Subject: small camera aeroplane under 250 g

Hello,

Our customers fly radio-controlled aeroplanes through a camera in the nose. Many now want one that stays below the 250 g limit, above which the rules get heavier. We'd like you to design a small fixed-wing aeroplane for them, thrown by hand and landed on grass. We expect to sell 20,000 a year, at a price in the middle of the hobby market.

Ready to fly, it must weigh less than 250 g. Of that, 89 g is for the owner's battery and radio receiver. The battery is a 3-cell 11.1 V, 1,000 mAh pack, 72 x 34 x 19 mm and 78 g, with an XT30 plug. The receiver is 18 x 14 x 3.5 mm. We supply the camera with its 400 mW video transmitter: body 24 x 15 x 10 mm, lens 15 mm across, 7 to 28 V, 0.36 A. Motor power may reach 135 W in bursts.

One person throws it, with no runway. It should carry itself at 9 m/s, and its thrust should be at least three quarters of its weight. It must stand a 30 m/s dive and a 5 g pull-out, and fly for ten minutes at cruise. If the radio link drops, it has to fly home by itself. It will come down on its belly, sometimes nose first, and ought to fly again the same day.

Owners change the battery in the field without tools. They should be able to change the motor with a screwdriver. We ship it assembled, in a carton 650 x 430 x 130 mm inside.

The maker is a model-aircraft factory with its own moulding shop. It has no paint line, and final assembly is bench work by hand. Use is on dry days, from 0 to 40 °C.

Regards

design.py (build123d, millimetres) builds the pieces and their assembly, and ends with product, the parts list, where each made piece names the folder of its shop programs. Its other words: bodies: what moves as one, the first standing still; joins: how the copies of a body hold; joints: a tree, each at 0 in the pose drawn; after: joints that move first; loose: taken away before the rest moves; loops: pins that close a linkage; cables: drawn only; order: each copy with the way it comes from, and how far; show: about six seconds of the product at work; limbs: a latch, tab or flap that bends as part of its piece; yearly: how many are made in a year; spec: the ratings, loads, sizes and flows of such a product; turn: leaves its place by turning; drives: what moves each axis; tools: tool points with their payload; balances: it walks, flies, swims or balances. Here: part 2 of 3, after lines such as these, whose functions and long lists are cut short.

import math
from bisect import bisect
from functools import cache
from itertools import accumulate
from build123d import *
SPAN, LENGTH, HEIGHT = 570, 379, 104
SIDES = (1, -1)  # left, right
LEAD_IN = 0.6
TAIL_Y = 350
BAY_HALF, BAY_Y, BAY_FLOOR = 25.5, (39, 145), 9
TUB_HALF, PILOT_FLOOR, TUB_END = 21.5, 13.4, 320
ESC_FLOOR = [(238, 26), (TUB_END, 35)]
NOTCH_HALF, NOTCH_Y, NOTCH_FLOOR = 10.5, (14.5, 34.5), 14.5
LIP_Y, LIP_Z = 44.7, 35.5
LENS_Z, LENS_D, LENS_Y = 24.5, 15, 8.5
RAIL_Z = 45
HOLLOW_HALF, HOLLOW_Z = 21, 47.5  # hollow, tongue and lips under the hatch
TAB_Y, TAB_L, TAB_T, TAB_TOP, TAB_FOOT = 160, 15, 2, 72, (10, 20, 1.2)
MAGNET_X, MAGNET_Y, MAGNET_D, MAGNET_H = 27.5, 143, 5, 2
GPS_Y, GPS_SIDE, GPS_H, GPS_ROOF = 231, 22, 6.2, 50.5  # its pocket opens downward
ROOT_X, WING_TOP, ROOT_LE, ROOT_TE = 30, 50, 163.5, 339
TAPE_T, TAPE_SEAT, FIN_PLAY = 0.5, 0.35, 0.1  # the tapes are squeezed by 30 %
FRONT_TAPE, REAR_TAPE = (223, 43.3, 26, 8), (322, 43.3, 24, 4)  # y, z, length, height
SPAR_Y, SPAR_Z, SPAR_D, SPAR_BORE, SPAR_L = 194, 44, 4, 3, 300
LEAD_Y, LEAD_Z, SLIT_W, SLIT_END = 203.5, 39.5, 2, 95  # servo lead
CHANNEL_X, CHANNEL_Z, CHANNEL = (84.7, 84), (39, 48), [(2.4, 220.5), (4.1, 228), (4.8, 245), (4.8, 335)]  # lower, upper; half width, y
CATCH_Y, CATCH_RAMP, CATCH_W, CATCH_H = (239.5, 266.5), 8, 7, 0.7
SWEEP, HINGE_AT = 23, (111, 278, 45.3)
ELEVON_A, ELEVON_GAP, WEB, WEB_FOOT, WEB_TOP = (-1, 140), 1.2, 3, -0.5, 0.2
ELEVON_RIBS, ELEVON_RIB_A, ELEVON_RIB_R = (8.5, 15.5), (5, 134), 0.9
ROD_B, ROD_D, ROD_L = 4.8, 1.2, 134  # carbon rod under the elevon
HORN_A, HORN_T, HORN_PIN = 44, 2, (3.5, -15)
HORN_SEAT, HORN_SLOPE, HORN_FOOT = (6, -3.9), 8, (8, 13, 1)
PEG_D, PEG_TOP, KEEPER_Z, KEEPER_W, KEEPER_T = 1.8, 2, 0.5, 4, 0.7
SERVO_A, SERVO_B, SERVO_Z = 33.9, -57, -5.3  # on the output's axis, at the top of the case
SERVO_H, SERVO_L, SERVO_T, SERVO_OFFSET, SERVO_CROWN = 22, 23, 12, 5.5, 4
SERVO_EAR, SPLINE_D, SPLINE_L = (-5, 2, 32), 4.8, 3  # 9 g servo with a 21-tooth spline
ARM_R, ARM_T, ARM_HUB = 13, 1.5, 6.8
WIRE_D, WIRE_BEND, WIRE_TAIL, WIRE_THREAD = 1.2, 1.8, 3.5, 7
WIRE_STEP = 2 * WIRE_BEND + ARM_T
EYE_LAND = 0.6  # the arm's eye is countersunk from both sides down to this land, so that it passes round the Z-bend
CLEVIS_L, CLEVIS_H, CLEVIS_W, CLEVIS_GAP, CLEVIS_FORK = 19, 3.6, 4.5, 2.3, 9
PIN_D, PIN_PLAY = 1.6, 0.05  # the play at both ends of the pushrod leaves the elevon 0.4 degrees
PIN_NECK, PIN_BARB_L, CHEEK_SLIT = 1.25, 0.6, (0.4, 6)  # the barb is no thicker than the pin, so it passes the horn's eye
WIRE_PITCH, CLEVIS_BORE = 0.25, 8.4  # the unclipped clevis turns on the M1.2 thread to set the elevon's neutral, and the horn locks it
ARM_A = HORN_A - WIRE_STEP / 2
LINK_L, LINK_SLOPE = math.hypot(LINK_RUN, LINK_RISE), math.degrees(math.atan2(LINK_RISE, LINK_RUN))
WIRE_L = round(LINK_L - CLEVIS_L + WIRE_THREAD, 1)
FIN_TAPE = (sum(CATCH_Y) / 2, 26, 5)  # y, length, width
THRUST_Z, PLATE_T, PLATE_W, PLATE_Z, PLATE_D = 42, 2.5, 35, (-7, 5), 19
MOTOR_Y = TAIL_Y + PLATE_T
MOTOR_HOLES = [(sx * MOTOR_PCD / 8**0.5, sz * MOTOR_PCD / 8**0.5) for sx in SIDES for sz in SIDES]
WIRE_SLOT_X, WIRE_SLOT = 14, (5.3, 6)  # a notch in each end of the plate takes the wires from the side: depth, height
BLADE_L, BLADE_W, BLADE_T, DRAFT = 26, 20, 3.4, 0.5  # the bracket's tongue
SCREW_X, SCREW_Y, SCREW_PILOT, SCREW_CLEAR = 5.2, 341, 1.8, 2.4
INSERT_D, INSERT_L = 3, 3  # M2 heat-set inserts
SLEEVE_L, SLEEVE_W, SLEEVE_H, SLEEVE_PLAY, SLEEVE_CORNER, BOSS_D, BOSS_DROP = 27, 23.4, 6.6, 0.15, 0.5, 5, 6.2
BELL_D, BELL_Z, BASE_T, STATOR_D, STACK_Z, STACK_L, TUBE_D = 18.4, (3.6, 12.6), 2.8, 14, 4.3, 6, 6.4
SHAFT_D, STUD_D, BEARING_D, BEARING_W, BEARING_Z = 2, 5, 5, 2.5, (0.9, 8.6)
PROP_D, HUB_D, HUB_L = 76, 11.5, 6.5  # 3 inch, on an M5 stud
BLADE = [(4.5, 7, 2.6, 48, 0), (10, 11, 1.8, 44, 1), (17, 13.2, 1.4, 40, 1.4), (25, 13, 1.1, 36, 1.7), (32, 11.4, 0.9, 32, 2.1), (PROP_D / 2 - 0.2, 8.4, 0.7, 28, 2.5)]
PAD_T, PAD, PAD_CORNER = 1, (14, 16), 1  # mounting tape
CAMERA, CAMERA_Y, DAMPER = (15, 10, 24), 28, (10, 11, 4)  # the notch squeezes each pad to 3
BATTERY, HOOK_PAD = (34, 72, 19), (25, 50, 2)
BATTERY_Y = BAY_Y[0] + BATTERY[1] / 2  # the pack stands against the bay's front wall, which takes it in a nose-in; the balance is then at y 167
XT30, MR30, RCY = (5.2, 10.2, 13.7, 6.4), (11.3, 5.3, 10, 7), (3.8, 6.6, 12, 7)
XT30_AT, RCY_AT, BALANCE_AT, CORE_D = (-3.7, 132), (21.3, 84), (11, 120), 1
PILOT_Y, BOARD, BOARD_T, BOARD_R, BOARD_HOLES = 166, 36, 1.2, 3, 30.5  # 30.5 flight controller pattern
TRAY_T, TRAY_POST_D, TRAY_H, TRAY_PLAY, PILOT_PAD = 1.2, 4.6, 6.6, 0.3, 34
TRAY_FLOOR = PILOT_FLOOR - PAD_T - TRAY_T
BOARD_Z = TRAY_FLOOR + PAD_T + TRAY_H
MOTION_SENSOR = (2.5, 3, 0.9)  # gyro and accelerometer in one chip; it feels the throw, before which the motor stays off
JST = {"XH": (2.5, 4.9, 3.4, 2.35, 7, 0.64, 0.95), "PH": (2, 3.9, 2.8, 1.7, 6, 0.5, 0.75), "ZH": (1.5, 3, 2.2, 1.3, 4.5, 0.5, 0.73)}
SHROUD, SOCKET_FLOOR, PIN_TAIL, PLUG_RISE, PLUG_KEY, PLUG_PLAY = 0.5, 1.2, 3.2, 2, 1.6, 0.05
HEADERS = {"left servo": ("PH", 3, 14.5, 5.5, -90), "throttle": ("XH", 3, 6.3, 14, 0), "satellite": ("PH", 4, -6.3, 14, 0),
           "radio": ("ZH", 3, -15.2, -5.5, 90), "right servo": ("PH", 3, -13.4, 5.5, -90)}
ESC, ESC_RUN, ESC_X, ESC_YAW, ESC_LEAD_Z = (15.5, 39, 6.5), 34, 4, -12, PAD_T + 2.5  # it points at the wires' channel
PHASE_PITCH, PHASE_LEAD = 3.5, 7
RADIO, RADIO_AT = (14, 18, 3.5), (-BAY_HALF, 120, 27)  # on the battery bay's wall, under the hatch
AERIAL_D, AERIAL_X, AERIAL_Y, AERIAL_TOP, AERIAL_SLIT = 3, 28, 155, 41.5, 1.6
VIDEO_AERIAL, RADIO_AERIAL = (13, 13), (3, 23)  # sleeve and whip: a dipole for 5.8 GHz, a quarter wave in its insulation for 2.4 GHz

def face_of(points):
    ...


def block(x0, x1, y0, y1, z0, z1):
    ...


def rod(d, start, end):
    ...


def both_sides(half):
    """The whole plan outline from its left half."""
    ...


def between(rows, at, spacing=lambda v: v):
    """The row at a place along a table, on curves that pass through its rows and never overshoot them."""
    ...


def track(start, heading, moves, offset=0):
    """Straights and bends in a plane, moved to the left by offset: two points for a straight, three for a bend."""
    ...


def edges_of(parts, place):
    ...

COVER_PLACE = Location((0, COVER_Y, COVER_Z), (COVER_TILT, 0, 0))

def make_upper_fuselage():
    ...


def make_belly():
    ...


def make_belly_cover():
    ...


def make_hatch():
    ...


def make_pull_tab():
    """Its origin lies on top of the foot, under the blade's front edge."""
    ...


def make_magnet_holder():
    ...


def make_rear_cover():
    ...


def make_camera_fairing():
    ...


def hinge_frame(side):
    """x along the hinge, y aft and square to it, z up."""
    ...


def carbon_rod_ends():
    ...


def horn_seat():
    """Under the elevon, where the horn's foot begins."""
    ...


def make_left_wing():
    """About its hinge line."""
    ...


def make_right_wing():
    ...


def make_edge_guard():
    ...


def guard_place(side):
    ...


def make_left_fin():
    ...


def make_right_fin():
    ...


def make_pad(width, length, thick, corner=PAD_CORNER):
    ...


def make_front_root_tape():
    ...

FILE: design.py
def make_rear_root_tape():
    return make_pad(REAR_TAPE[3], REAR_TAPE[2], TAPE_T)


def make_fin_tape():
    return make_pad(FIN_TAPE[2], FIN_TAPE[1], TAPE_T)


def make_mounting_tape():
    return make_pad(*PAD, PAD_T)


def make_autopilot_tape():
    return make_pad(PILOT_PAD, PILOT_PAD, PAD_T, BOARD_R)


def make_camera_pad():
    return make_pad(DAMPER[1], DAMPER[0], DAMPER[2])


def make_tube(d, bore, length, edge=0.15, z=Align.CENTER):
    with BuildPart() as tube:
        Cylinder(d / 2, length, align=(Align.CENTER, Align.CENTER, z))
        chamfer(tube.edges().filter_by(GeomType.CIRCLE), edge)
        if bore:
            Cylinder(bore / 2, 3 * length, mode=Mode.SUBTRACT)
    return tube.part


def make_spar():
    return make_tube(SPAR_D, SPAR_BORE, SPAR_L, 0.3)


def make_elevon_rod():
    return make_tube(ROD_D, 0, ROD_L)


# ---------------------------------------------------------------- elevon linkage

def eye(d, mouth, land, length):
    """A hole along x, countersunk from both sides."""
    half = [(length / 2, 0), (length / 2, mouth / 2), (land / 2, d / 2)]
    return Solid.revolve(face_of([(x, y, 0) for x, y in [*half, *((-x, y) for x, y in half[::-1])]]), 360, Axis.X)


def make_horn(drilled=True):
    """About the hinge line; its eye is cored small, and drilled to size."""
    foot = lambda along, up: tuple((horn_seat() * Pos(0, along, up)).position)[1:]
    width, length, thick = HORN_FOOT
    with BuildPart() as horn:
        with BuildSketch(Plane.YZ):
            Polygon(foot(0, -0.1), (HORN_PIN[0] - 2.1, HORN_PIN[1] + 0.8), (HORN_PIN[0] + 1.8, HORN_PIN[1] - 1.3), foot(length, -thick), foot(length, -0.1), align=None)
            with Locations(HORN_PIN):
                Circle(2.3)
        extrude(amount=HORN_T / 2, both=True)
        bore, mouth = PIN_D + PIN_PLAY - 0.3 * (not drilled), PIN_D + PIN_PLAY + LEAD_IN
        add(Pos(0, *HORN_PIN) * eye(bore, mouth, HORN_T - (mouth - bore), HORN_T), mode=Mode.SUBTRACT)
        # Foot, drafted to both sides
        with BuildSketch(Plane.YZ):
            Polygon(foot(0, 0), foot(0, -thick), foot(length, -thick), foot(length, 0), align=None)
        extrude(amount=width / 2, both=True, taper=1)
        for b in ELEVON_RIBS:
            add(rod(PEG_D, (0, b, foot(b - HORN_SEAT[0], -thick / 2)[1]), (0, b, PEG_TOP)))
        chamfer(horn.edges().group_by(Axis.Z)[-1], 0.25)
    return horn.part


def make_horn_keeper():
    gap = ELEVON_RIBS[1] - ELEVON_RIBS[0]
    with BuildPart() as keeper:
        with BuildSketch():
            SlotCenterToCenter(gap + 2, KEEPER_W, rotation=90)
        extrude(amount=KEEPER_T)
        with GridLocations(0, gap, 1, 2):
            Cone(KEEPER_W / 2 - 0.1, KEEPER_W / 2 - 0.3, PEG_TOP - KEEPER_Z, align=(Align.CENTER, Align.CENTER, Align.MIN))
            Cylinder(PEG_D / 2 + 0.1, 6, mode=Mode.SUBTRACT)
    return keeper.part


def make_clevis():
    """A one-piece snap clevis, about its pin; the pushrod comes from -y."""
    cheek = CLEVIS_W / 2
    step, tip = CLEVIS_GAP / 2 - PIN_PLAY, cheek + PIN_BARB_L
    with BuildPart() as clevis:
        with BuildSketch(Plane.YZ):
            Circle(CLEVIS_H / 2)
            Rectangle(CLEVIS_FORK + 2, CLEVIS_H, align=(Align.MAX, Align.CENTER))
        extrude(amount=cheek, both=True)
        chamfer(clevis.edges().filter_by(Axis.Z).group_by(Axis.Y)[0], 0.5)
        with Locations(Location((0, -CLEVIS_FORK - 1.5, 0), (90, 0, 0))):
            Cone(CLEVIS_H / 2 - 0.1, CLEVIS_H / 2 - 0.5, CLEVIS_L - CLEVIS_FORK - 1.5, align=(Align.CENTER, Align.CENTER, Align.MIN))
        add(block(-CLEVIS_GAP / 2, CLEVIS_GAP / 2, -CLEVIS_FORK, 3, -3, 3), mode=Mode.SUBTRACT)
        add(rod(WIRE_D, (0, -CLEVIS_L, 0), (0, CLEVIS_BORE - CLEVIS_L, 0)), mode=Mode.SUBTRACT)
        # The pin grows from one cheek; the other is slit, and snaps over the barb into the pin's neck
        add(rod(PIN_NECK + PIN_PLAY, (0, 0, 0), (CLEVIS_W, 0, 0)), mode=Mode.SUBTRACT)
        add(block(0, CLEVIS_W, -CHEEK_SLIT[1], CLEVIS_H, -CHEEK_SLIT[0] / 2, CHEEK_SLIT[0] / 2), mode=Mode.SUBTRACT)
        with BuildSketch():
            Polygon((-cheek, 0), (tip, 0), (tip, PIN_NECK / 2 - 0.1), (cheek + 0.15, PIN_D / 2), (cheek + PIN_PLAY, PIN_NECK / 2),
                    (step, PIN_NECK / 2), (step, PIN_D / 2), (-cheek, PIN_D / 2), align=None)
        revolve(axis=Axis.X)
    return clevis.part


def make_pushrod():
    """About the middle of its Z-bend."""
    moves = [WIRE_TAIL - WIRE_BEND, (-90, WIRE_BEND), WIRE_STEP - 2 * WIRE_BEND, (90, WIRE_BEND), WIRE_L - WIRE_BEND]
    with BuildPart() as pushrod:
        path = Wire(edges_of(track((-WIRE_STEP / 2, -WIRE_TAIL), 90, moves), lambda x, y: (x, y, 0)))
        with BuildSketch(Plane((-WIRE_STEP / 2, -WIRE_TAIL, 0), z_dir=(0, 1, 0))):
            Circle(WIRE_D / 2)
        sweep(path=path)
    return pushrod.part


def make_servo_case():
    """A 9 g servo; the output turns about x."""
    with BuildPart() as case:
        with Locations((-SERVO_H / 2, SERVO_OFFSET, 0)):
            Box(SERVO_H, SERVO_L, SERVO_T)
        fillet(case.edges().filter_by(Axis.X), 0.8)
        with BuildSketch(Plane.YZ.offset(SERVO_EAR[0])):
            with Locations((SERVO_OFFSET, 0)):
                RectangleRounded(SERVO_EAR[2], SERVO_T, 1)
                with GridLocations(SERVO_EAR[2] - 4.4, 0, 2, 1):
                    Circle(1, mode=Mode.SUBTRACT)
        extrude(amount=SERVO_EAR[1] / 2, both=True)
        with BuildSketch(Plane.YZ):
            Circle(SERVO_T / 2 - 0.3)
            with Locations((6, 0)):
                Circle(2.8)
        extrude(amount=SERVO_CROWN)
        add(rod(SPLINE_D + 0.1, (-2, 0, 0), (SERVO_CROWN, 0, 0)), mode=Mode.SUBTRACT)
    return case.part


def make_servo_output():
    with BuildPart() as output:
        add(rod(SPLINE_D, (-1.95, 0, 0), (SERVO_CROWN + SPLINE_L, 0, 0)))
        chamfer(output.edges().sort_by(Axis.X)[-1], 0.3)
        add(rod(2, (SERVO_CROWN - 2.5, 0, 0), (SERVO_CROWN + SPLINE_L, 0, 0)), mode=Mode.SUBTRACT)
    return output.part


def make_servo_arm():
    """About the output's axis, in the middle of its blade."""
    spline_end = SERVO_A + SERVO_CROWN + SPLINE_L - ARM_A
    with BuildPart() as arm:
        with BuildSketch(Plane.YZ):
            Polygon((-2.8, 0), (-1.9, -ARM_R), (1.9, -ARM_R), (2.8, 0), align=None)
            with Locations((0, -ARM_R)):
                Circle(1.9)
            with Locations((0, 3 - ARM_R), (0, 6 - ARM_R)):
                Circle(0.5, mode=Mode.SUBTRACT)
        extrude(amount=ARM_T / 2, both=True)
        add(Pos(0, 0, -ARM_R) * eye(WIRE_D + PIN_PLAY, WIRE_D + PIN_PLAY + ARM_T - EYE_LAND, EYE_LAND, ARM_T), mode=Mode.SUBTRACT)
        add(rod(ARM_HUB, (spline_end - SPLINE_L + 0.4, 0, 0), (ARM_T / 2, 0, 0)))
        add([rod(SPLINE_D, (-5, 0, 0), (spline_end, 0, 0)), rod(2.2, (-5, 0, 0), (5, 0, 0))], mode=Mode.SUBTRACT)
    return arm.part


# ---------------------------------------------------------------- propeller drive

def tongue(play=0, beyond=0):
    """The bracket's tongue, from its root at y = 0 forward."""
    wires = []
    for y in (beyond, -BLADE_L - 2 * bool(play)):
        less = -y * math.tan(math.radians(DRAFT)) - play
        section = Wire.make_polygon([(x, y, z) for x, z in both_sides([(BLADE_W / 2 - less, less - BLADE_T / 2), (BLADE_W / 2 - less, BLADE_T / 2 - less)])])
        wires.append(section.fillet_2d(SLEEVE_CORNER, section.vertices()) if play else section)
    return Solid.make_loft(wires, ruled=True)


def make_motor_bracket():
    """Its origin lies on the thrust line, on the face that meets the tail."""
    with BuildPart() as bracket:
        add(tongue())
        fillet(bracket.edges().group_by(Axis.Y)[0].filter_by(Axis.Z), 4)
        chamfer(bracket.faces().sort_by(Axis.Y)[0].edges().filter_by(Axis.X), 0.5)
        with BuildSketch(Plane.XZ):
            with Locations((0, sum(PLATE_Z) / 2)):
                RectangleRounded(PLATE_W, PLATE_Z[1] - PLATE_Z[0], 2)
            Circle(PLATE_D / 2)
            with Locations(*MOTOR_HOLES):
                Circle(1.1, mode=Mode.SUBTRACT)
            with Locations(*((s * PLATE_W / 2, -1.2) for s in SIDES)):
                RectangleRounded(2 * WIRE_SLOT[0], WIRE_SLOT[1], 1.2, mode=Mode.SUBTRACT)
        extrude(amount=-PLATE_T)
        add(rod(6, (0, PLATE_T - 1, 0), (0, PLATE_T, 0)), mode=Mode.SUBTRACT)
        with Locations(*((s * SCREW_X, SCREW_Y - TAIL_Y, 0) for s in SIDES)):
            Cylinder(INSERT_D / 2, 6, mode=Mode.SUBTRACT)
    return bracket.part


def make_bracket_seat():
    """A sleeve for the tongue, about the bracket's origin."""
    with BuildPart() as seat:
        with BuildSketch():
            with Locations((0, -(SLEEVE_L + 2.6) / 2)):
                RectangleRounded(SLEEVE_W - 0.1, SLEEVE_L - 2.7, 1)
        extrude(amount=SLEEVE_H / 2, both=True, taper=1)
        with BuildSketch(Plane.XY.offset(-SLEEVE_H / 2)):
            with Locations(*((s * SCREW_X, SCREW_Y - TAIL_Y) for s in SIDES)):
                Circle(BOSS_D / 2)
        extrude(amount=SLEEVE_H / 2 - BOSS_DROP, taper=1)
        add(tongue(SLEEVE_PLAY, 2), mode=Mode.SUBTRACT)
        with Locations(*((s * SCREW_X, SCREW_Y - TAIL_Y, 0) for s in SIDES)):
            Cylinder(SCREW_CLEAR / 2, 20, mode=Mode.SUBTRACT)
    return seat.part


def make_motor_base():
    """The motor's pieces stand on its mounting face, with the shaft along z."""
    with BuildPart() as base:
        with BuildSketch():
            Circle(BELL_D / 2 - 0.7)
            with PolarLocations(BELL_D / 2 + 0.6, 3, start_angle=90, angular_range=270):
                Circle(3.4, mode=Mode.SUBTRACT)
            with Locations(*MOTOR_HOLES):
                Circle(1, mode=Mode.SUBTRACT)
        extrude(amount=BASE_T)
        add(rod(TUBE_D, (0, 0, 0), (0, 0, BEARING_Z[1] + BEARING_W)))
        add(rod(BEARING_D - 0.8, (0, 0, 0), (0, 0, 12)), mode=Mode.SUBTRACT)
        add([rod(BEARING_D, (0, 0, 0), (0, 0, BEARING_Z[0] + BEARING_W)), rod(BEARING_D, (0, 0, BEARING_Z[1]), (0, 0, 12))], mode=Mode.SUBTRACT)
    return base.part


def make_motor_stator():
    """Nine wound teeth."""
    with BuildPart() as stator:
        with BuildSketch(Plane.XY.offset(STACK_Z)):
            Circle(STATOR_D / 2)
            Circle(STATOR_D / 2 - 0.6, mode=Mode.SUBTRACT)
            with PolarLocations(STATOR_D / 2, 9, start_angle=20):
                Rectangle(2, 1, mode=Mode.SUBTRACT)
            with PolarLocations(5, 9):
                Rectangle(3.2, 1.2)
            Circle(TUBE_D / 2 + 0.7)
            Circle(TUBE_D / 2, mode=Mode.SUBTRACT)
        extrude(amount=STACK_L)
        for k in range(9):
            with BuildSketch(Plane.YZ.rotated((0, 0, 40 * k)).offset(4.1)):
                with Locations((0, STACK_Z + STACK_L / 2)):
                    SlotOverall(STACK_L + 1.8, 2.6, rotation=90)
            extrude(amount=2.1)
    return stator.part


def make_motor_bearing():
    return make_tube(BEARING_D, SHAFT_D + 0.04, BEARING_W, z=Align.MIN)


def make_motor_bell():
    """Bell with twelve magnets, shaft, retaining collar and the M5 propeller stud."""
    low, top = BELL_Z
    stud = LENGTH - MOTOR_Y
    half = [(0, 0.1), (1.6, 0.1), (1.6, BEARING_Z[0] - 0.05), (SHAFT_D / 2, BEARING_Z[0] - 0.05), (SHAFT_D / 2, BEARING_Z[1] + BEARING_W + 0.05), (1.6, BEARING_Z[1] + BEARING_W + 0.05),
            (1.6, top - 1), (BELL_D / 2 - 0.6, top - 1), (BELL_D / 2 - 0.6, low), (BELL_D / 2, low), (BELL_D / 2, top - 0.8), (BELL_D / 2 - 0.8, top),
            (STUD_D / 2, top), (STUD_D / 2, stud - 0.5), (STUD_D / 2 - 0.5, stud), (0, stud)]
    with BuildPart() as bell:
        with BuildSketch(Plane.XZ):
            Polygon(*half, align=None)
        revolve(axis=Axis.Z)
        with BuildSketch(Plane.XY.offset(STACK_Z)):
            with PolarLocations(STATOR_D / 2 + 0.3, 12):
                Rectangle(1.35, 3, align=(Align.MIN, Align.CENTER))
        extrude(amount=STACK_L)
        with BuildSketch(Plane.XY.offset(top - 1.1)):
            with PolarLocations(6.1, 6):
                SlotOverall(4.4, 3, rotation=90)
        extrude(amount=2, mode=Mode.SUBTRACT)
    return bell.part


def make_propeller():
    """Three blades, 3 x 5 inch; one points along y."""
    sections = []
    for k in range(7):
        radius = BLADE[0][0] + (BLADE[-1][0] - BLADE[0][0]) * k / 6
        chord, thick, angle, rake = between(BLADE, radius)
        place = Location((0, radius, HUB_L / 2 + rake), (0, -angle, 0))
        # Its cambered back faces forward
        back, face = ([(-chord / 2, 0), (0, rise * thick), (chord / 2, 0)] for rise in (-0.8, 0.2))
        sections.append(Wire(edges_of([back, face[::-1]], lambda u, w: (place * Pos(u, 0, w)).position)))
    with BuildPart() as propeller:
        Cylinder(HUB_D / 2, HUB_L, align=(Align.CENTER, Align.CENTER, Align.MIN))
        with PolarLocations(0, 3):
            add(Solid.make_loft(sections))
        Cylinder(STUD_D / 2 + 0.03, 3 * HUB_L, mode=Mode.SUBTRACT)
    return propeller.part


# ---------------------------------------------------------------- equipment

def header_pins(series, count):
    """Along x, about their middle; ground is the first."""
    return [((k - (count - 1) / 2) * JST[series][0], 0) for k in range(count)]


def on_board(name):
    _, _, x, y, turn = HEADERS[name]
    return Location((x, y, 0), turn)


def make_autopilot_board():
    with BuildPart() as board:
        with BuildSketch():
            RectangleRounded(BOARD, BOARD, BOARD_R)
            with GridLocations(BOARD_HOLES, BOARD_HOLES, 2, 2):
                Circle(SCREW_CLEAR / 2, mode=Mode.SUBTRACT)
            for name, (series, count, *_) in HEADERS.items():
                with Locations(*(on_board(name) * Pos(*pin) for pin in header_pins(series, count))):
                    Circle(JST[series][-1] / 2, mode=Mode.SUBTRACT)
        extrude(amount=BOARD_T)
    return board.part


def make_autopilot_support():
    with BuildPart() as support:
        with BuildSketch():
            RectangleRounded(BOARD, BOARD, BOARD_R)
            with PolarLocations(12.5, 4):
                SlotOverall(20, 5, rotation=90, mode=Mode.SUBTRACT)
        extrude(amount=TRAY_T)
        with BuildSketch(Plane.XY.offset(TRAY_T)):
            with GridLocations(BOARD_HOLES, BOARD_HOLES, 2, 2):
                Circle(TRAY_POST_D / 2)
        extrude(amount=TRAY_H - TRAY_T, taper=1)
        with BuildSketch(Plane.XY.offset(TRAY_H)):
            with GridLocations(BOARD_HOLES, BOARD_HOLES, 2, 2):
                Circle(SCREW_PILOT / 2 + 0.03)
        extrude(amount=-TRAY_H, taper=0.7, mode=Mode.SUBTRACT)
        with Locations((0, 0, TRAY_H)):
            with GridLocations(BOARD_HOLES, BOARD_HOLES, 2, 2):
                Cone(SCREW_PILOT / 2 - 0.1, SCREW_PILOT / 2 + 0.3, 0.4, align=(Align.CENTER, Align.CENTER, Align.MAX), mode=Mode.SUBTRACT)
    return support.part


def socket_outline(series, count, inset=0):
    pitch, ends, behind, before, *_ = JST[series]
    return Pos(0, (before - behind) / 2) * Sketch(Face.make_rect((count - 1) * pitch + ends - 2 * inset, before + behind - 2 * inset).wrapped)


def make_header(series, count):
    """A shrouded socket, with a keyway in one wall."""
    _, _, _, before, high, pin, _ = JST[series]
    with BuildPart() as header:
        extrude(socket_outline(series, count), amount=high)
        extrude(Pos(0, 0, SOCKET_FLOOR) * socket_outline(series, count, SHROUD), amount=high, mode=Mode.SUBTRACT)
        chamfer(header.faces().sort_by(Axis.Z)[-1].inner_wires()[0].edges(), 0.3)
        add(block(-PLUG_KEY / 2 - 0.1, PLUG_KEY / 2 + 0.1, 0, before, SOCKET_FLOOR, high), mode=Mode.SUBTRACT)
        with BuildSketch(Plane.XY.offset(-PIN_TAIL)):
            with Locations(*header_pins(series, count)):
                Rectangle(pin, pin)
        extrude(amount=PIN_TAIL + high - 1)
    return header.part


def make_plug(series, count):
    """About its socket's origin: a key, and a flange to grip."""
    _, _, behind, before, high, pin, _ = JST[series]
    inset = SHROUD + PLUG_PLAY
    with BuildPart() as plug:
        extrude(Pos(0, 0, SOCKET_FLOOR) * socket_outline(series, count, inset), amount=high - SOCKET_FLOOR + 0.2)
        add(block(-PLUG_KEY / 2, PLUG_KEY / 2, 0, before, SOCKET_FLOOR, high + 0.2))
        extrude(Pos(0, 0, high + 0.2) * socket_outline(series, count), amount=PLUG_RISE - 0.2)
        split(bisect_by=Plane.XZ.offset(behind - inset), keep=Keep.BOTTOM)
        with BuildSketch():
            with Locations(*header_pins(series, count)):
                Rectangle(pin - 0.04, pin - 0.04)
        extrude(amount=high - 0.5, mode=Mode.SUBTRACT)
    return plug.part


def make_connector(size, male):
    """Half of a housed connector, polarised by a bevel; the halves meet at y = 0."""
    width, high, *lengths = size
    length = lengths[0] if male else lengths[1]
    with BuildPart() as half:
        with Locations((0, length / 2 if male else -length / 2, high / 2)):
            Box(width, length, high)
        chamfer(half.edges().filter_by(Axis.Y).group_by(Axis.Z)[-1], 1)
        with BuildSketch(Plane.XZ):
            with Locations((0, high / 2)):
                Rectangle(width - (1.66 if male else 1.6), high - 2.4)
            chamfer(vertices().group_by(Axis.Y)[-1], 0.7)
        extrude(amount=-6, mode=Mode.SUBTRACT if male else Mode.ADD)
    return half.part


def make_pack(size, edge):
    """A unit in shrink sleeve."""
    with BuildPart() as pack:
        Box(*size, align=(Align.CENTER, Align.CENTER, Align.MIN))
        fillet(pack.edges().filter_by(Axis.Y), edge)
        chamfer(pack.faces().filter_by(Axis.Y).edges(), edge / 3)
    return pack.part


def make_speed_controller():
    with BuildPart() as controller:
        add(make_pack((ESC[0], ESC[1], ESC[2] - 1.5), 1.5))
        with Locations((0, 4, ESC[2] / 2 + 0.5)):
            Box(ESC[0] - 3, ESC[1] - 14, ESC[2] - 1)
        with Locations((0, 5 - ESC[1] / 2, ESC[2] - 2.6)):
            Cylinder(2.6, ESC[0] - 4, rotation=(0, 90, 0))
    return controller.part


def make_satellite_receiver():
    with BuildPart() as receiver:
        with BuildSketch():
            RectangleRounded(GPS_SIDE, GPS_SIDE, 1)
        extrude(amount=2.6)
        with BuildSketch(Plane.XY.offset(2.6)):
            RectangleRounded(18, 18, 2)
        extrude(amount=GPS_H - 2.6)
    return receiver.part


def make_camera():
    """Camera and video transmitter, about the lens's axis at the front of the ring."""
    front = CAMERA_Y - CAMERA[1] / 2 - LENS_Y
    half = [(0, 1.5), (6.3, 1.5), (6.3, 0), (LENS_D / 2 - 0.4, 0), (LENS_D / 2, 0.4), (LENS_D / 2, 5), (5, 6), (5, front), (0, front)]
    with BuildPart() as camera:
        with BuildSketch():
            Polygon(*half, align=None)
        revolve(axis=Axis.Y)
        with Locations((0, front, NOTCH_FLOOR - LENS_Z)):
            Box(*CAMERA, align=(Align.CENTER, Align.MIN, Align.MIN))
    return camera.part


def make_camera_lens():
    with BuildPart() as lens:
        with BuildSketch():
            with BuildLine():
                Polyline((0, 0), (0, 1.5), (6.25, 1.5), (6.25, 1))
                TangentArc((0, 0), (6.25, 1), tangent=(1, 0))
            make_face()
        revolve(axis=Axis.Y)
    return lens.part


def make_aerial(sleeve, whip):
    """It hangs down from the end where its lead comes in."""
    with BuildPart() as aerial:
        with BuildSketch(Plane.XZ):
            Polygon((0, 0), (AERIAL_D / 2, 0), (AERIAL_D / 2, -sleeve), (0.5, -sleeve - 1), (0.5, -sleeve - whip), (0, -sleeve - whip), align=None)
        revolve(axis=Axis.Z)
    return aerial.part


def make_camera_strap():
    with BuildPart() as strap:
        with BuildSketch():
            RectangleRounded(CAMERA[0] + 1.2, CAMERA[1] + 1.2, 0.8)
            Rectangle(CAMERA[0] - 0.2, CAMERA[1] - 0.2, mode=Mode.SUBTRACT)
        extrude(amount=3)
    return strap.part


# ---------------------------------------------------------------- standard parts

def make_screw(d, length, head_d, head_h, point=0.24, socket=0):
    tip = 0.2 if point > 1 else d / 2 - point
    crown = head_h * (0.1 if socket else 0.42)
    half = [(0, -length), (tip, -length), (d / 2, point - length), (d / 2, 0), (head_d / 2, 0), (head_d / 2, head_h - crown), (head_d / 2 - crown * 0.9, head_h), (0, head_h)]
    with BuildPart() as screw:
        with BuildSketch(Plane.XZ):
            Polygon(*half, align=None)
        revolve(axis=Axis.Z)
        with BuildSketch(Plane.XY.offset(head_h)):
            if socket:
                RegularPolygon(socket / 2, 6, major_radius=False)
            else:
                Rectangle(d, 0.5)
                Rectangle(0.5, d)
        extrude(amount=-head_h * 0.55, mode=Mode.SUBTRACT)
    return screw.part


def make_lock_nut():
    """ISO 7040 M5."""
    with BuildPart() as nut:
        with BuildSketch():
            RegularPolygon(4, 6, major_radius=False)
        extrude(amount=6.2)
        with BuildSketch(Plane.XZ):
            Polygon((2.5, 0), (4, 0), (4.7, 0.55), (4.7, 4.15), (4, 4.7), (3.75, 4.7), (3.75, 5.6), (3.2, 6.2), (2.5, 6.2), align=None)
        revolve(axis=Axis.Z, mode=Mode.INTERSECT)
    return nut.part


def make_insert():
    return make_tube(INSERT_D, 2, INSERT_L, z=Align.MAX)


def make_magnet():
    return make_tube(MAGNET_D, 0, MAGNET_H, z=Align.MIN)


# ---------------------------------------------------------------- places

def at_hinge(side, a, b, z):
    return hinge_frame(side) * Pos(side * a, b, z)


def servo_place(side):
    return at_hinge(side, SERVO_A, SERVO_B, SERVO_Z) * Rot(0, 90 - 90 * side, 0)


def arm_place(side):
    return at_hinge(side, ARM_A, SERVO_B, SERVO_Z) * Rot(0, 0, 90 - 90 * side)


def pushrod_place(side):
    return at_hinge(side, ARM_A, SERVO_B, SERVO_Z - ARM_R) * Rot(LINK_SLOPE, 0, 0) * Rot(0, 90 - 90 * side, 0)


def clevis_place(side):
    return at_hinge(side, HORN_A, *HORN_PIN) * Rot(LINK_SLOPE, 0, 0) * Rot(0, 90 - 90 * side, 0)


def carbon_rod_place(side):
    start, end = (Vector(side * p.X, p.Y, p.Z) for p in carbon_rod_ends())
    return hinge_frame(side) * Location(Plane((start + end) / 2, z_dir=end - start))


def on_floor(floor, run):
    (y0, z0), (y1, z1) = floor
    return Location((0, y0, z0), (math.degrees(math.atan2(z1 - z0, y1 - y0)), 0, 0)) * Pos(0, run, 0)


BRACKET = Pos(0, TAIL_Y, THRUST_Z)
MOTOR = Location((0, MOTOR_Y, THRUST_Z), (-90, 0, 0))
ESC_PLACE = on_floor(ESC_FLOOR, ESC_RUN) * Location((ESC_X, 0, 0), ESC_YAW)
MR30_PLACE = ESC_PLACE * Pos(0, ESC[1] / 2 + PHASE_LEAD + MR30[3], 0)
XT30_PLACE, RCY_PLACE = Location((*XT30_AT, BAY_FLOOR), -90), Location((*RCY_AT, BAY_FLOOR), 180)
BALANCE_PLACE = Pos(*BALANCE_AT, BAY_FLOOR + JST["XH"][2] - SHROUD - PLUG_PLAY) * Rot(0, 0, -90) * Rot(90, 0, 0)
RADIO_PLACE = Location(RADIO_AT, (0, 90, 0))
HEADER_AT = {name: Pos(0, PILOT_Y, BOARD_Z + BOARD_T) * on_board(name) for name in HEADERS}
SERVO_SOCKETS = [HEADER_AT["left servo"], HEADER_AT["right servo"]]

if __name__ == "__main__":
    guard, horn, keeper, clevis, pushrod = make_edge_guard(), make_horn(), make_horn_keeper(), make_clevis(), make_pushrod()
    servo_case, servo_output, servo_arm, elevon_rod = make_servo_case(), make_servo_output(), make_servo_arm(), make_elevon_rod()
    front_tape, rear_tape, fin_tape, tape, camera_pad = make_front_root_tape(), make_rear_root_tape(), make_fin_tape(), make_mounting_tape(), make_camera_pad()
    holder, magnet, bearing, insert = make_magnet_holder(), make_magnet(), make_motor_bearing(), make_insert()

    header, plug = make_header(*HEADERS["left servo"][:2]), make_plug(*HEADERS["left servo"][:2])
    arm_screw, motor_screw = make_screw(2, 6, 4, 1.6), make_screw(2, 5, 3.8, 2, socket=1.5)
    bracket_screw, board_screw = make_screw(2, 8, 4, 1.6), make_screw(2.2, 6.5, 4.2, 1.83, 1.76)
    assembly = Compound(children=[
        Location() * make_belly(),  # Belly-1
        Location() * make_belly_cover(),  # Belly cover-1
        Location() * make_upper_fuselage(),  # Upper fuselage-1
        Location() * make_hatch(),  # Hatch-1
        Pos(0, TAB_Y, HOLLOW_Z + TAB_FOOT[2]) * make_pull_tab(),  # Pull tab-1
        *[Location((s * MAGNET_X, MAGNET_Y, RAIL_Z), (0, 0, 90 - 90 * s)) * holder for s in SIDES],  # Magnet holder
        *[Pos(s * MAGNET_X, MAGNET_Y, z) * magnet for z in (RAIL_Z - MAGNET_H, RAIL_Z) for s in SIDES],  # Magnet
        COVER_PLACE * make_rear_cover(),  # Rear cover-1
        Location() * make_camera_fairing(),  # Camera fairing-1
        hinge_frame(1) * make_left_wing(),  # Left wing-1
        hinge_frame(-1) * make_right_wing(),  # Right wing-1
        *[guard_place(s) * guard for s in SIDES],  # Edge guard
        Location() * make_left_fin(),  # Left fin-1
        Location() * make_right_fin(),  # Right fin-1
        Location((0, SPAR_Y, SPAR_Z), (0, 90, 0)) * make_spar(),  # Spar-1
        *[Location((s * ROOT_X, *FRONT_TAPE[:2]), (0, 90 * s, 0)) * front_tape for s in SIDES],  # Front root tape
        *[Location((s * ROOT_X, *REAR_TAPE[:2]), (0, 90 * s, 0)) * rear_tape for s in SIDES],  # Rear root tape
        *[Pos(s * x, FIN_TAPE[0], z) * fin_tape for s in SIDES for x, z in zip(CHANNEL_X, (CHANNEL_Z[0] - CATCH_H - TAPE_T, CHANNEL_Z[1] + CATCH_H))],  # Fin tape
        *[carbon_rod_place(s) * elevon_rod for s in SIDES],  # Elevon rod
        *[at_hinge(s, HORN_A, 0, 0) * horn for s in SIDES],  # Horn
        *[at_hinge(s, HORN_A, sum(ELEVON_RIBS) / 2, KEEPER_Z) * keeper for s in SIDES],  # Horn keeper
        *[servo_place(s) * servo_case for s in SIDES],  # Servo case
        *[servo_place(s) * servo_output for s in SIDES],  # Servo output
        *[arm_place(s) * servo_arm for s in SIDES],  # Servo arm
        *[arm_place(s) * Location((ARM_T / 2, 0, 0), (0, 90, 0)) * arm_screw for s in SIDES],  # Arm screw
        *[pushrod_place(s) * pushrod for s in SIDES],  # Pushrod
        *[clevis_place(s) * clevis for s in SIDES],  # Clevis
        BRACKET * make_bracket_seat(),  # Bracket seat-1
        BRACKET * make_motor_bracket(),  # Motor bracket-1
        *[Location((s * SCREW_X, SCREW_Y, THRUST_Z - INSERT_L / 2 - 0.1), (180, 0, 0)) * insert for s in SIDES],  # Bracket insert
        *[Location((s * SCREW_X, SCREW_Y, THRUST_Z - BOSS_DROP), (180, 0, 0)) * bracket_screw for s in SIDES],  # Bracket screw
        *[BRACKET * Location((x, 0, z), (90, 0, 0)) * motor_screw for x, z in MOTOR_HOLES],  # Motor screw
        MOTOR * make_motor_base(),  # Motor base-1
        MOTOR * make_motor_stator(),  # Motor stator-1
        *[MOTOR * Pos(0, 0, z) * bearing for z in BEARING_Z],  # Motor bearing
        MOTOR * make_motor_bell(),  # Motor bell-1
        MOTOR * Pos(0, 0, BELL_Z[1]) * make_propeller(),  # Propeller-1
        MOTOR * Pos(0, 0, BELL_Z[1] + HUB_L) * make_lock_nut(),  # Propeller nut-1
        *[place * tape for place in (ESC_PLACE, RADIO_PLACE, Pos(0, GPS_Y, GPS_ROOF - PAD_T))],  # Mounting tape
        Pos(0, PILOT_Y, TRAY_FLOOR) * make_autopilot_tape(),  # Autopilot tape-1
        Pos(0, PILOT_Y, TRAY_FLOOR + PAD_T) * make_autopilot_support(),  # Autopilot support-1
        Pos(0, PILOT_Y, BOARD_Z) * make_autopilot_board(),  # Autopilot board-1
        Pos(0, PILOT_Y, BOARD_Z + BOARD_T) * make_pad(*MOTION_SENSOR, 0.2),  # Motion sensor-1
        *[Pos(sx * BOARD_HOLES / 2, PILOT_Y + sy * BOARD_HOLES / 2, BOARD_Z + BOARD_T) * board_screw for sx in SIDES for sy in SIDES],  # Board screw
        *[place * header for place in SERVO_SOCKETS],  # Servo header
        *[place * plug for place in SERVO_SOCKETS],  # Servo plug
        HEADER_AT["throttle"] * make_header(*HEADERS["throttle"][:2]),  # Throttle header-1
        HEADER_AT["throttle"] * make_plug(*HEADERS["throttle"][:2]),  # Throttle plug-1
        HEADER_AT["satellite"] * make_header(*HEADERS["satellite"][:2]),  # Satellite header-1
        HEADER_AT["satellite"] * make_plug(*HEADERS["satellite"][:2]),  # Satellite plug-1
        HEADER_AT["radio"] * make_header(*HEADERS["radio"][:2]),  # Radio header-1
        HEADER_AT["radio"] * make_plug(*HEADERS["radio"][:2]),  # Radio plug-1
        ESC_PLACE * Pos(0, 0, PAD_T) * make_speed_controller(),  # Speed controller-1
        MR30_PLACE * make_connector(MR30, False),  # Motor socket-1
        MR30_PLACE * make_connector(MR30, True),  # Motor plug-1
        RADIO_PLACE * Pos(0, 0, PAD_T) * make_pack(RADIO, 1),  # Radio receiver-1
        Pos(-AERIAL_X, AERIAL_Y, AERIAL_TOP) * make_aerial(*RADIO_AERIAL),  # Radio aerial-1
        Pos(AERIAL_X, AERIAL_Y, AERIAL_TOP) * make_aerial(*VIDEO_AERIAL),  # Video aerial-1
        Pos(0, GPS_Y, GPS_ROOF - PAD_T - GPS_H) * make_satellite_receiver(),  # Satellite receiver-1
        Pos(0, LENS_Y, LENS_Z) * make_camera(),  # Camera-1
        Pos(0, LENS_Y, LENS_Z) * make_camera_lens(),  # Camera lens-1
        Pos(0, CAMERA_Y, NOTCH_FLOOR + 0.5) * make_camera_strap(),  # Camera strap-1
        *[Location((s * CAMERA[0] / 2, CAMERA_Y, LENS_Z), (0, 90 * s, 0)) * camera_pad for s in SIDES],  # Camera pad
        Pos(0, BATTERY_Y, BAY_FLOOR) * make_pad(*HOOK_PAD),  # Hook-and-loop pad-1
        Pos(0, BATTERY_Y, BAY_FLOOR + HOOK_PAD[2]) * make_pack(BATTERY, 3),  # Battery-1
        XT30_PLACE * make_connector(XT30, False),  # Battery socket-1
        XT30_PLACE * make_connector(XT30, True),  # Battery plug-1
        BALANCE_PLACE * make_plug("XH", 4),  # Balance plug-1
        RCY_PLACE * make_connector(RCY, False),  # Camera socket-1
        RCY_PLACE * make_connector(RCY, True),  # Camera plug-1
    ])


# ---------------------------------------------------------------- the product

def spot(side, a, b, z):
    return list(at_hinge(side, a, b, z).position)


def along_hinge(side, way=1):
    """Toward +x."""
    return [way * math.cos(math.radians(SWEEP)), -way * side * math.sin(math.radians(SWEEP)), 0]


def made(folder, material, finish, **more):
    return {"folder": folder, "material": material, "finish": finish, **more}


def bought(name, material, finish, grams, **more):
    return {"bought": name, "material": material, "finish": finish, "grams": grams, **more}


def put(*copies, way=(0, 0, 1), travel=40, **more):
    return {"put": list(copies), "from": list(way), "travel": travel, **more}


def cable(d, finish, *points):
    return {"d": d, "finish": finish, "through": [["frame", list(place), list(way)] for place, way in points]}


WHITE, BLACK, CHARCOAL = "white plastic", "black plastic", "#26262a plastic"
UP, DOWN, AFT, FORE, LEFT, RIGHT = (0, 0, 1), (0, 0, -1), (0, 1, 0), (0, -1, 0), (1, 0, 0), (-1, 0, 0)
WINGS = [(1, "left", "Left", 1), (-1, "right", "Right", 2)]  # side, names, copy number
MOTOR_NAME = "brushless outrunner motor 1406, 2600 rpm/V, 11.1 V 12 A"
SERVO_NAME = "micro servo 9 g, 5 V, 0.16 N m"
CAMERA_NAME = "FPV camera with 5.8 GHz 400 mW video transmitter, 7 to 28 V 0.36 A"
MOTOR_COPIES = ["Motor base-1", "Motor stator-1", "Motor bearing-1", "Motor bearing-2", "Motor bell-1"]
SERVO_RANGE, ELEVON_RANGE = 45, (-38, 46)  # all that the linkage can do; in flight the autopilot's end points hold the elevons within 20 degrees
SOCKETS = ["Servo header-1", "Throttle header-1", "Satellite header-1", "Radio header-1", "Servo header-2"]
HATCH_PIVOT, HATCH_TILT, HATCH_WAY = [0, LIP_Y + 4, LIP_Z - 1], 10, [0, 0.9, 0.45]  # it tilts off its magnets, then draws its tongue out


def wing_steps(side, name, title, n):
    out = along_hinge(side, side)
    return [
        {"group": f"{name} linkage", "steps": [
            put(f"Pushrod-{n}"),
            {"put": [f"Servo arm-{n}"], "along": f"Pushrod-{n}"},
            put(f"Clevis-{n}", way=(clevis_place(side) * Pos(0, 1, 0)).position - clevis_place(side).position, travel=12),
            put(f"Servo case-{n}", f"Servo output-{n}", way=along_hinge(side, -side), travel=12),
            put(f"Arm screw-{n}", way=out, travel=10)]},
        {"group": f"{name} fin", "steps": [put(f"{title} fin-1"), put(f"Fin tape-{2 * n - 1}", f"Fin tape-{2 * n}", way=(side, 0, 0), travel=15)]},
        {"group": f"{name} wing", "steps": [
            put(f"{title} wing-1"),
            put(f"Edge guard-{n}", way=(0, -1, 0.05), travel=25),
            put(f"Elevon rod-{n}", way=DOWN, travel=15),
            put(f"Horn-{n}", way=DOWN, travel=15),
            put(f"Horn keeper-{n}", travel=10),
            put(f"@{name} linkage", way=DOWN, travel=30),
            put(f"Front root tape-{n}", f"Rear root tape-{n}", way=(-side, 0, 0), travel=10),
            put(f"@{name} fin", way=AFT, travel=120)]},
        put(f"@{name} wing", way=(side, 0, 0), travel=140),
    ]


def flat_lead(colours, points, end=(), pitch=(), stack=UP):
    """Cores side by side along stack, which fan out by pitch at their end."""
    lifts = [k - (len(colours) - 1) / 2 for k in range(len(colours))]
    return [cable(CORE_D, f"{colour} plastic", *((Vector(place) + Vector(stack) * (lift * CORE_D), way) for place, way in points),
                  *((Vector(place) + Vector(step) * lift, way) for (place, way), step in zip(end, pitch))) for colour, lift in zip(colours, lifts)]


def lead_to_header(name, colours, *points):
    """It runs fore or aft over the board and drops into its plug; ground is the first core."""
    pitch, _, _, _, high, *_ = JST[HEADERS[name][0]]
    top, row = (HEADER_AT[name] * Pos(0, 0, high + PLUG_RISE)).position, Plane(HEADER_AT[name]).x_dir
    way, stack = Vector(points[-1][1]), row if abs(row.X) > 0.5 else Vector(UP)
    return flat_lead(colours, points, [(top - way * 7 + Vector(0, 0, 7), way), (top, DOWN)], [stack * CORE_D + row * (pitch - CORE_D) / 2, row * pitch], stack)


def servo_lead(side, name):
    inward = (-side, 0, 0)
    return lead_to_header(f"{name} servo", ("brown", "red", "orange"),
                          (spot(side, SERVO_A - SERVO_H, SERVO_B - 3.5, LEAD_Z - HINGE_AT[2]), (-side, -0.8, 0)),
                          *(((side * x, LEAD_Y, LEAD_Z), inward) for x in (SLIT_END - 8, ROOT_X, TUB_HALF)), ((side * 14, SPAR_Y, LEAD_Z), FORE))


def esc_point(x, y):
    """On the level of the speed controller's leads, with the way aft."""
    return (ESC_PLACE * Pos(x, y, ESC_LEAD_Z)).position, Plane(ESC_PLACE).y_dir


def phase_wire(k, finish):
    """From the speed controller to its socket, and from the motor to its plug."""
    x, z, socket = PHASE_PITCH * (k - 1), THRUST_Z - 1.2 + 1.6 * (k - 1), ESC[1] / 2 + PHASE_LEAD
    end, aft = esc_point(x, socket + sum(MR30[2:]))
    return [cable(1.4, finish, esc_point(x, ESC[1] / 2), esc_point(x, socket)),
            cable(1.4, finish, ((8.2, MOTOR_Y + 2.1, z), LEFT), ((12.7, MOTOR_Y + 0.4, z), (1, -0.9, 0)), ((WIRE_SLOT_X + 0.8, TAIL_Y - 2.2, z), FORE),
                  ((WIRE_SLOT_X, TUB_END + 6, z), FORE), (end, -aft))]


def power_wire(k, colour):
    """One pole: from the pack to the XT30, and from its far side to the speed controller and to the camera's socket."""
    (x, y), z, low = XT30_AT, BAY_FLOOR + 2.6 + 5 * k, BAY_FLOOR + 2 + 2.5 * k
    return [cable(2, f"{colour} rubber", ((-13, BAY_Y[0] + BATTERY[1], z + 3), AFT), ((-16.8, y - 7, z + 1), AFT), ((x - XT30[3], y, z), LEFT)),
            cable(2, f"{colour} rubber", ((x + XT30[2], y + 0.8, z), LEFT), ((19.8, 144, 16.5 + 2.4 * k), AFT), ((19.8, 182, 21 + 2.4 * k), (0, 1, 0.3)),
                  ((17, 208, 31 + 2.4 * k), AFT), ((8 - 2.5 * k, 238, 30 + k), (-0.3, 1, 0)), esc_point(5.5 - 3.5 * k, -ESC[1] / 2)),
            cable(CORE_D, f"{colour} plastic", ((x + XT30[2], y - 0.9, z), LEFT), ((RCY_AT[0], y - 12, low + 1), FORE), ((RCY_AT[0], RCY_AT[1] + RCY[3], low), FORE))]


def aerial_lead(side, *points):
    """It rises through the slit in the rail, and turns down into its aerial."""
    return cable(0.8, "grey plastic", *points, ((side * (TUB_HALF - 4), AERIAL_Y - 5, AERIAL_TOP), (0, 1, 0.4)),
                 *(((side * x, AERIAL_Y, AERIAL_TOP + 2.9), (side, 0, 0)) for x in (TUB_HALF + 0.5, AERIAL_X - 2.9)), ((side * AERIAL_X, AERIAL_Y, AERIAL_TOP), DOWN))


product = {
    "name": "Flying wing",
    "yearly": 20000,
    "balances": True,
    "pieces": {
        "Belly": made("belly", "foam", CHARCOAL),
        "Upper fuselage": made("upper_fuselage", "foam", WHITE),
        "Hatch": made("hatch", "foam", CHARCOAL),
        "Rear cover": made("rear_cover", "foam", CHARCOAL),
        "Left wing": made("left_wing", "foam", WHITE),
        "Right wing": made("right_wing", "foam", WHITE),
        "Left fin": made("left_fin", "foam", CHARCOAL),
        "Right fin": made("right_fin", "foam", CHARCOAL),
        "Belly cover": made("belly_cover", "PET", BLACK),
        "Edge guard": made("edge_guard", "PET", BLACK, flexible=True),
        # The tapes are double-sided foam tape, and the pads EVA
        "Front root tape": made("front_root_tape", "foam", "grey plastic"),
        "Rear root tape": made("rear_root_tape", "foam", "grey plastic"),
        "Fin tape": made("fin_tape", "foam", "grey plastic"),
        "Mounting tape": made("mounting_tape", "foam", "grey plastic"),
        "Autopilot tape": made("autopilot_tape", "foam", "grey plastic"),
        "Camera pad": made("camera_pad", "foam", CHARCOAL),
        "Camera fairing": made("camera_fairing", "ABS", WHITE),
        "Pull tab": made("pull_tab", "ABS", BLACK),
        "Magnet holder": made("magnet_holder", "ABS", BLACK),
        "Bracket seat": made("bracket_seat", "ABS", BLACK),
        "Autopilot support": made("autopilot_support", "ABS", BLACK),
        "Motor bracket": made("motor_bracket", "PA6-GF30", BLACK),
        "Horn": made("horn", "PA6", BLACK),
        "Horn keeper": made("horn_keeper", "PA6", BLACK),
        "Pushrod": made("pushrod", "stainless spring steel 301", "stainless steel", threads=[
            {"male": True, "d": WIRE_D, "pitch": WIRE_PITCH, "from": [WIRE_STEP / 2, WIRE_L - WIRE_THREAD - 1, 0], "to": [WIRE_STEP / 2, WIRE_L, 0]}]),
        "Autopilot board": made("autopilot_board", "FR4", "#1d3358 plastic"),
        "Spar": bought("pultruded carbon fibre tube 4 x 3 x 300", "carbon fibre", BLACK, 2.6),
        "Elevon rod": bought("pultruded carbon fibre rod 1.2 x 134", "carbon fibre", "dark grey plastic", 0.24),
        "Magnet": {"bought": "MAGNET 5x2"},
        # Its cheeks spring apart, so that the pin goes through the horn
        "Clevis": bought("nylon snap clevis for an M1.2 pushrod, pin 1.6", "PA6", BLACK, 0.15, flexible=True, threads=[
            {"male": False, "d": WIRE_D, "pitch": WIRE_PITCH, "from": [0, -CLEVIS_L, 0], "to": [0, CLEVIS_BORE - 0.6 - CLEVIS_L, 0]}]),
        # The motor's screws go in with thread locker; the bracket's bear on the ABS seat, and go in dry with a nylon patch
        "Arm screw": {"bought": "ISO7045 M2x6"},
        "Motor screw": {"bought": "ISO4762 M2x5"},
        "Bracket screw": {"bought": "ISO7045 M2x8"},
        "Bracket insert": {"bought": "INSERT M2x3"},
        "Board screw": {"bought": "TAPPING 2.2x6.5"},
        "Propeller nut": {"bought": "ISO7040 M5", "finish": "blackened steel"},
        "Motor base": bought(MOTOR_NAME, "aluminium", "black paint", 1.7, threads=[
            {"male": False, "d": 2, "pitch": 0.4, "from": [x, y, 0], "to": [x, y, BASE_T]} for x, y in MOTOR_HOLES]),
        "Motor stator": bought(MOTOR_NAME, "copper", "copper", 5.2),  # copper windings on a steel stack
        "Motor bearing": bought(MOTOR_NAME, "steel", "steel", 0.25),
        "Motor bell": bought(MOTOR_NAME, "steel", "black paint", 6.6, threads=[
            {"male": True, "d": STUD_D, "pitch": 0.8, "from": [0, 0, BELL_Z[1] + 3], "to": [0, 0, LENGTH - MOTOR_Y]}]),
        "Propeller": bought("three-blade propeller 3 x 5 inch, bore 5", "PC", CHARCOAL, 1.7),
        "Servo case": bought(SERVO_NAME, "ABS", BLACK, 8.5),
        "Servo output": bought(SERVO_NAME, "acetal", WHITE, 0.2, threads=[
            {"male": False, "d": 2, "pitch": 0.4, "from": [SERVO_CROWN - 2.5, 0, 0], "to": [SERVO_CROWN + SPLINE_L, 0, 0]}]),
        "Servo arm": bought("servo arm for a 4.8 spline, 21 teeth, and 1.2 wire", "PA6", BLACK, 0.2),  # the spline's teeth carry the torque
        "Speed controller": bought("brushless speed controller 30 A, 2 to 4 cells, with 5 V 2 A output and low-voltage cut-off", "FR4", "#303036 plastic", 10),
        "Motor socket": bought("MR30 socket, 3 poles, 15 A, 30 A peak", "PA6", "yellow plastic", 0.9),
        "Motor plug": bought("MR30 plug, 3 poles, 15 A, 30 A peak", "PA6", "yellow plastic", 0.9),
        "Radio receiver": bought("2.4 GHz radio receiver, serial bus, 5 V", "FR4", "#2a4a8a plastic", 1.5),
        "Radio aerial": bought("quarter-wave whip antenna 2.4 GHz", "brass", BLACK, 0.3),
        "Video aerial": bought("sleeve dipole antenna 5.8 GHz", "brass", BLACK, 0.4),
        "Satellite receiver": bought("GPS receiver with patch antenna, 5 V", "ceramic", "#b9a78c plastic", 6),
        "Motion sensor": bought("six-axis motion sensor, gyro and 16 g accelerometer, 3.3 V", "FR4", BLACK, 0.02),
        "Camera": bought(CAMERA_NAME, "ABS", BLACK, 7.2),
        "Camera lens": bought(CAMERA_NAME, "glass", "#4c5040 paint", 0.3),
        "Camera strap": bought("silicone band 3 x 0.6", "silicone", "black rubber", 0.1),
        "Battery": bought("lithium polymer battery 3S 11.1 V 1000 mAh 30C", "LiPo", "#1c1c20 plastic", 78),
        "Hook-and-loop pad": bought("self-adhesive hook-and-loop tape 25 x 50", "fabric", "black fabric", 0.7),
        "Battery socket": bought("XT30 socket 15 A, 30 A peak", "PA6", "yellow plastic", 0.8),
        "Battery plug": bought("XT30 plug 15 A, 30 A peak", "PA6", "yellow plastic", 0.8),
        "Balance plug": bought("JST XH plug, 4 pins, 3 A", "PA6", WHITE, 0.4),
        "Camera socket": bought("JST RCY socket, 2 pins, 3 A", "PA6", "red plastic", 0.25),
        "Camera plug": bought("JST RCY plug, 2 pins, 3 A", "PA6", "red plastic", 0.25),
        # Brass pins in a keyed nylon shroud; each pin is a circuit of its own
        "Servo header": bought("JST PH header B3B-PH-K, 2 A", "brass", WHITE, 0.15),
        "Throttle header": bought("JST XH header B3B-XH-A, 3 A", "brass", WHITE, 0.3),
        "Satellite header": bought("JST PH header B4B-PH-K, 2 A", "brass", WHITE, 0.2),
        "Radio header": bought("JST ZH header B3B-ZR, 1 A", "brass", WHITE, 0.1),
        "Servo plug": bought("JST PH plug, 3 pins, 2 A", "PA6", WHITE, 0.2),
        "Throttle plug": bought("JST XH plug, 3 pins, 3 A", "PA6", WHITE, 0.3),
        "Satellite plug": bought("JST PH plug, 4 pins, 2 A", "PA6", WHITE, 0.25),
        "Radio plug": bought("JST ZH plug, 3 pins, 1 A", "PA6", WHITE, 0.1),
    },
    "bodies": {
        "frame": ["Belly-1"],
        "hatch": ["Hatch-1", "Pull tab-1", "Magnet-3", "Magnet-4"],
        "rotor": ["Motor bell-1", "Propeller-1", "Propeller nut-1"],
        **{f"{name} arm": [f"Servo output-{n}", f"Servo arm-{n}", f"Arm screw-{n}"] for _, name, _, n in WINGS},
        **{f"{name} pushrod": [f"Pushrod-{n}", f"Clevis-{n}"] for _, name, _, n in WINGS},
    },
    "joins": [
        # Glue on the foam is a contact adhesive, or the piece's own adhesive back; the fairing's peels off to free the camera
        *([piece, "Belly-1", "glue"] for piece in ("Upper fuselage-1", "Belly cover-1", "Camera fairing-1", "Bracket seat-1", "Hook-and-loop pad-1", "Mounting tape-1", "Autopilot tape-1")),
        *([piece, "Upper fuselage-1", "glue"] for piece in ("Camera fairing-1", "Magnet holder-1", "Magnet holder-2", "Mounting tape-2", "Mounting tape-3", "Radio aerial-1", "Video aerial-1")),
        *([piece, "Hatch-1", "glue"] for piece in ("Pull tab-1", "Magnet-3", "Magnet-4")),
        *([piece, f"Mounting tape-{n}", "glue"] for n, piece in enumerate(("Speed controller-1", "Radio receiver-1", "Satellite receiver-1"), 1)),
        ["Autopilot support-1", "Autopilot tape-1", "glue"],
        ["Motion sensor-1", "Autopilot board-1", "solder"],
        ["Rear cover-1", "Upper fuselage-1", "press"], ["Spar-1", "Upper fuselage-1", "press"],
        ["Battery-1", "Hook-and-loop pad-1", "glue"],  # the pack's loops hold in the floor's hooks, and pull off by hand
        ["Camera strap-1", "Camera-1", "press"],
        *([f"{name} plug-1", f"{name} socket-1", "press"] for name in ("Battery", "Camera", "Motor")),
        *([f"{name} plug-1", "Belly-1", "rests"] for name in ("Battery", "Camera", "Motor", "Balance")),  # they lie on the floor, held by their leads
        *([socket, "Autopilot board-1", "solder"] for socket in SOCKETS),
        *([socket.replace("header", "plug"), socket, "press"] for socket in SOCKETS),
        *(join for _, _, title, n in WINGS for join in (
            [f"Magnet-{n}", f"Magnet holder-{n}", "glue"],
            [f"Camera pad-{n}", "Camera-1", "glue"],  # the squeezed pads wedge the camera in its notch
            *([f"{piece}-{n}", f"{title} wing-1", "glue"] for piece in ("Edge guard", "Elevon rod", "Horn", "Servo case", "Front root tape", "Rear root tape")),
            *([f"{piece}-{n}", "Upper fuselage-1", "glue"] for piece in ("Front root tape", "Rear root tape")),
            *([f"Fin tape-{k}", piece, "glue"] for k in (2 * n - 1, 2 * n) for piece in (f"{title} fin-1", f"{title} wing-1")),
            [f"{title} fin-1", f"{title} wing-1", "snap"],
            [f"Horn keeper-{n}", f"Horn-{n}", "glue"],
            [f"Bracket insert-{n}", "Motor bracket-1", "press"])),  # knurled, and melted in
    ],
    "joints": [
        # The hatch's tongue lies under the nose's lip, and two pairs of magnets hold its rear with about 8 N
        {"name": "hatch", "type": "turn-slide", "on": "frame", "moves": "hatch", "at": HATCH_PIVOT, "axis": HATCH_WAY, "about": [1, 0, 0],
         "range": {"turn": [0, HATCH_TILT], "slide": [0, 60]}, "after": {"hatch.turn": HATCH_TILT}, "loose": True},
        {"name": "propeller", "type": "hinge", "on": "frame", "moves": "rotor", "at": [0, MOTOR_Y + STACK_Z, THRUST_Z], "axis": list(AFT)},
        *({"name": f"{name} servo", "type": "hinge", "on": "frame", "moves": f"{name} arm", "at": spot(s, SERVO_A + 2, SERVO_B, SERVO_Z),
           "axis": along_hinge(s), "range": [-SERVO_RANGE, SERVO_RANGE]} for s, name, _, _ in WINGS),
        *({"name": f"{name} Z-bend", "type": "hinge", "on": f"{name} arm", "moves": f"{name} pushrod", "at": spot(s, ARM_A, SERVO_B, SERVO_Z - ARM_R),
           "axis": along_hinge(s)} for s, name, _, _ in WINGS),
    ],
    "limbs": [{"name": f"{name} elevon", "of": f"{title} wing-1",
               "box": [[min(ends := [s * (ELEVON_A[0] - ELEVON_GAP / 2), s * (ELEVON_A[1] + ELEVON_GAP / 2)]), 0, -10], [max(ends), 35, 6]],
               "at": spot(s, HORN_A, 0, 0), "axis": along_hinge(s), "range": list(ELEVON_RANGE),
               "with": [f"Horn-{n}", f"Horn keeper-{n}", f"Elevon rod-{n}"]} for s, name, title, n in WINGS],
    "loops": [{"between": [f"{name} pushrod", f"{name} elevon"], "at": spot(s, HORN_A, *HORN_PIN), "axis": along_hinge(s)} for s, name, _, _ in WINGS],
    "drives": [
        # 3.7 mN m an ampere: 8 A for good, 12 A in a burst; about 2.4 N of thrust at 24,000 rpm. The airstream cools the motor.
        {"joint": "propeller", "by": ["Motor base-1", "Motor bell-1"], "rated": 0.03, "peak": 0.044, "speed": 144000, "brake": False},
        *({"joint": f"{name} servo", "by": [f"Servo case-{n}", f"Servo output-{n}"], "rated": 0.05, "peak": 0.16, "speed": 545, "brake": False} for _, name, _, n in WINGS),
    ],
    "tools": [{"on": "Belly-1", "at": [0, BATTERY_Y, BAY_FLOOR], "payload_kg": 0.089}],
    # Battery rail: 11.1 V from the pack, 12 A at most, through the XT30 pair and two 20 AWG wires to the 30 A speed controller,
    #   and on by the MR30 pair and three phase wires to the motor.
    #   The controller senses the rotor from the windings and cuts off at 3.0 V a cell.
    # Camera rail: 11.1 V, 0.36 A, from the aircraft's side of the XT30 through the RCY pair to the camera and its transmitter,
    #   which shows the pack's voltage. The balance plug serves the charger only.
    # 5 V rail: 2 A from the speed controller, by the throttle lead to the autopilot's headers, and from there by one lead each to the
    #   two servos (0.65 A at stall; each has its own driver and potentiometer), the radio receiver and the satellite receiver (0.05 A each).
    # 3.3 V rail: 0.05 A from the autopilot's regulator to its processor, motion sensor and barometer. Each signal pin has a series resistor.
    # There is no fuse, stop button or brake, and the pack has no protection of its own: closing the throttle stops the motor, and pulling the XT30 cuts every rail.
    "cables": [
        *power_wire(0, "black"), *power_wire(1, "red"),
        *(wire for k, finish in enumerate(("black rubber", "red rubber", "blue rubber")) for wire in phase_wire(k, finish)),
        *(core for s, name, _, _ in WINGS for core in servo_lead(s, name)),
        # Throttle and 5 V
        *lead_to_header("throttle", ("black", "red", "white"), (esc_point(-3, -ESC[1] / 2)[0], (-0.2, -1, 0)), ((-3, 232, 33), (0.2, -1, 0.2)), ((5, 206, 36), FORE)),
        # Radio receiver: lead and aerial
        *lead_to_header("radio", ("black", "red", "yellow"), ((RADIO_PLACE * Pos(1, RADIO[1] / 2, PAD_T + RADIO[2] - 1)).position, (0.7, 1, 0)), ((-16.5, 141, 30), AFT)),
        aerial_lead(-1, ((RADIO_PLACE * Pos(-4, RADIO[1] / 2, PAD_T + RADIO[2] - 1)).position, (0.6, 1, 0.3)), ((-19.5, 138, 35), (0, 1, 0.5))),
        # Satellite receiver
        *lead_to_header("satellite", ("black", "red", "yellow", "white"), ((-5, GPS_Y - GPS_SIDE / 2, GPS_ROOF - PAD_T - GPS_H + 1.3), FORE), ((-6.3, 202, 38), FORE)),
        # Camera: supply and video aerial, over the pack's front corner
        *flat_lead(("black", "red"), [((2, CAMERA_Y + CAMERA[1] / 2, 32), AFT), ((9.5, 41, 32), LEFT), ((15, 41.6, 32), (1, 0.2, 0)), ((21, 48.5, 28), (0.1, 1, -0.8)), ((RCY_AT[0], 61, 16), (0, 1, -0.8))],
                   [((RCY_AT[0], RCY_AT[1] - RCY[2], BAY_FLOOR + 3.25), AFT)], [(0, 0, 2.5)]),
        aerial_lead(1, ((4, CAMERA_Y + CAMERA[1] / 2, 34), AFT), ((10, 40, 34), LEFT), ((15, 40.3, 33.9), (1, 0.1, 0)), ((19.8, 44.3, 32.5), (0.5, 1, -0.5)), ((23, 51, 28.6), (0.3, 1, -0.4)),
                    ((24.5, 64, 27), AFT), ((24, 116, 28), AFT), ((19.8, 136, 34), (0, 1, 0.5))),
        # The pack's balance lead
        *flat_lead(("black", "blue", "yellow", "red"), [((-7, BAY_Y[0] + BATTERY[1], 14), AFT)],
                   [((BALANCE_PLACE * Pos(0, 0, JST["XH"][4] + PLUG_RISE)).position, LEFT)], [(0, -JST["XH"][0], 0)], LEFT),
    ],
    "order": [
        # Each plug comes on the lead of its unit
        put("Belly-1"),
        put("Belly cover-1", way=DOWN),
        put("Bracket seat-1"),
        # Units, power wires and throttle lead are laid into the open belly from above
        put("Mounting tape-1", "Autopilot tape-1", "Hook-and-loop pad-1"),
        put("Speed controller-1"),
        put("Motor socket-1"),
        {"group": "autopilot", "steps": [
            put("Autopilot board-1"),
            put("Motion sensor-1", travel=15),
            put(*SOCKETS, travel=15),
            put("Autopilot support-1", way=DOWN, travel=15),
            put(*(f"Board screw-{n}" for n in range(1, 5)), travel=15)]},
        put("@autopilot"),
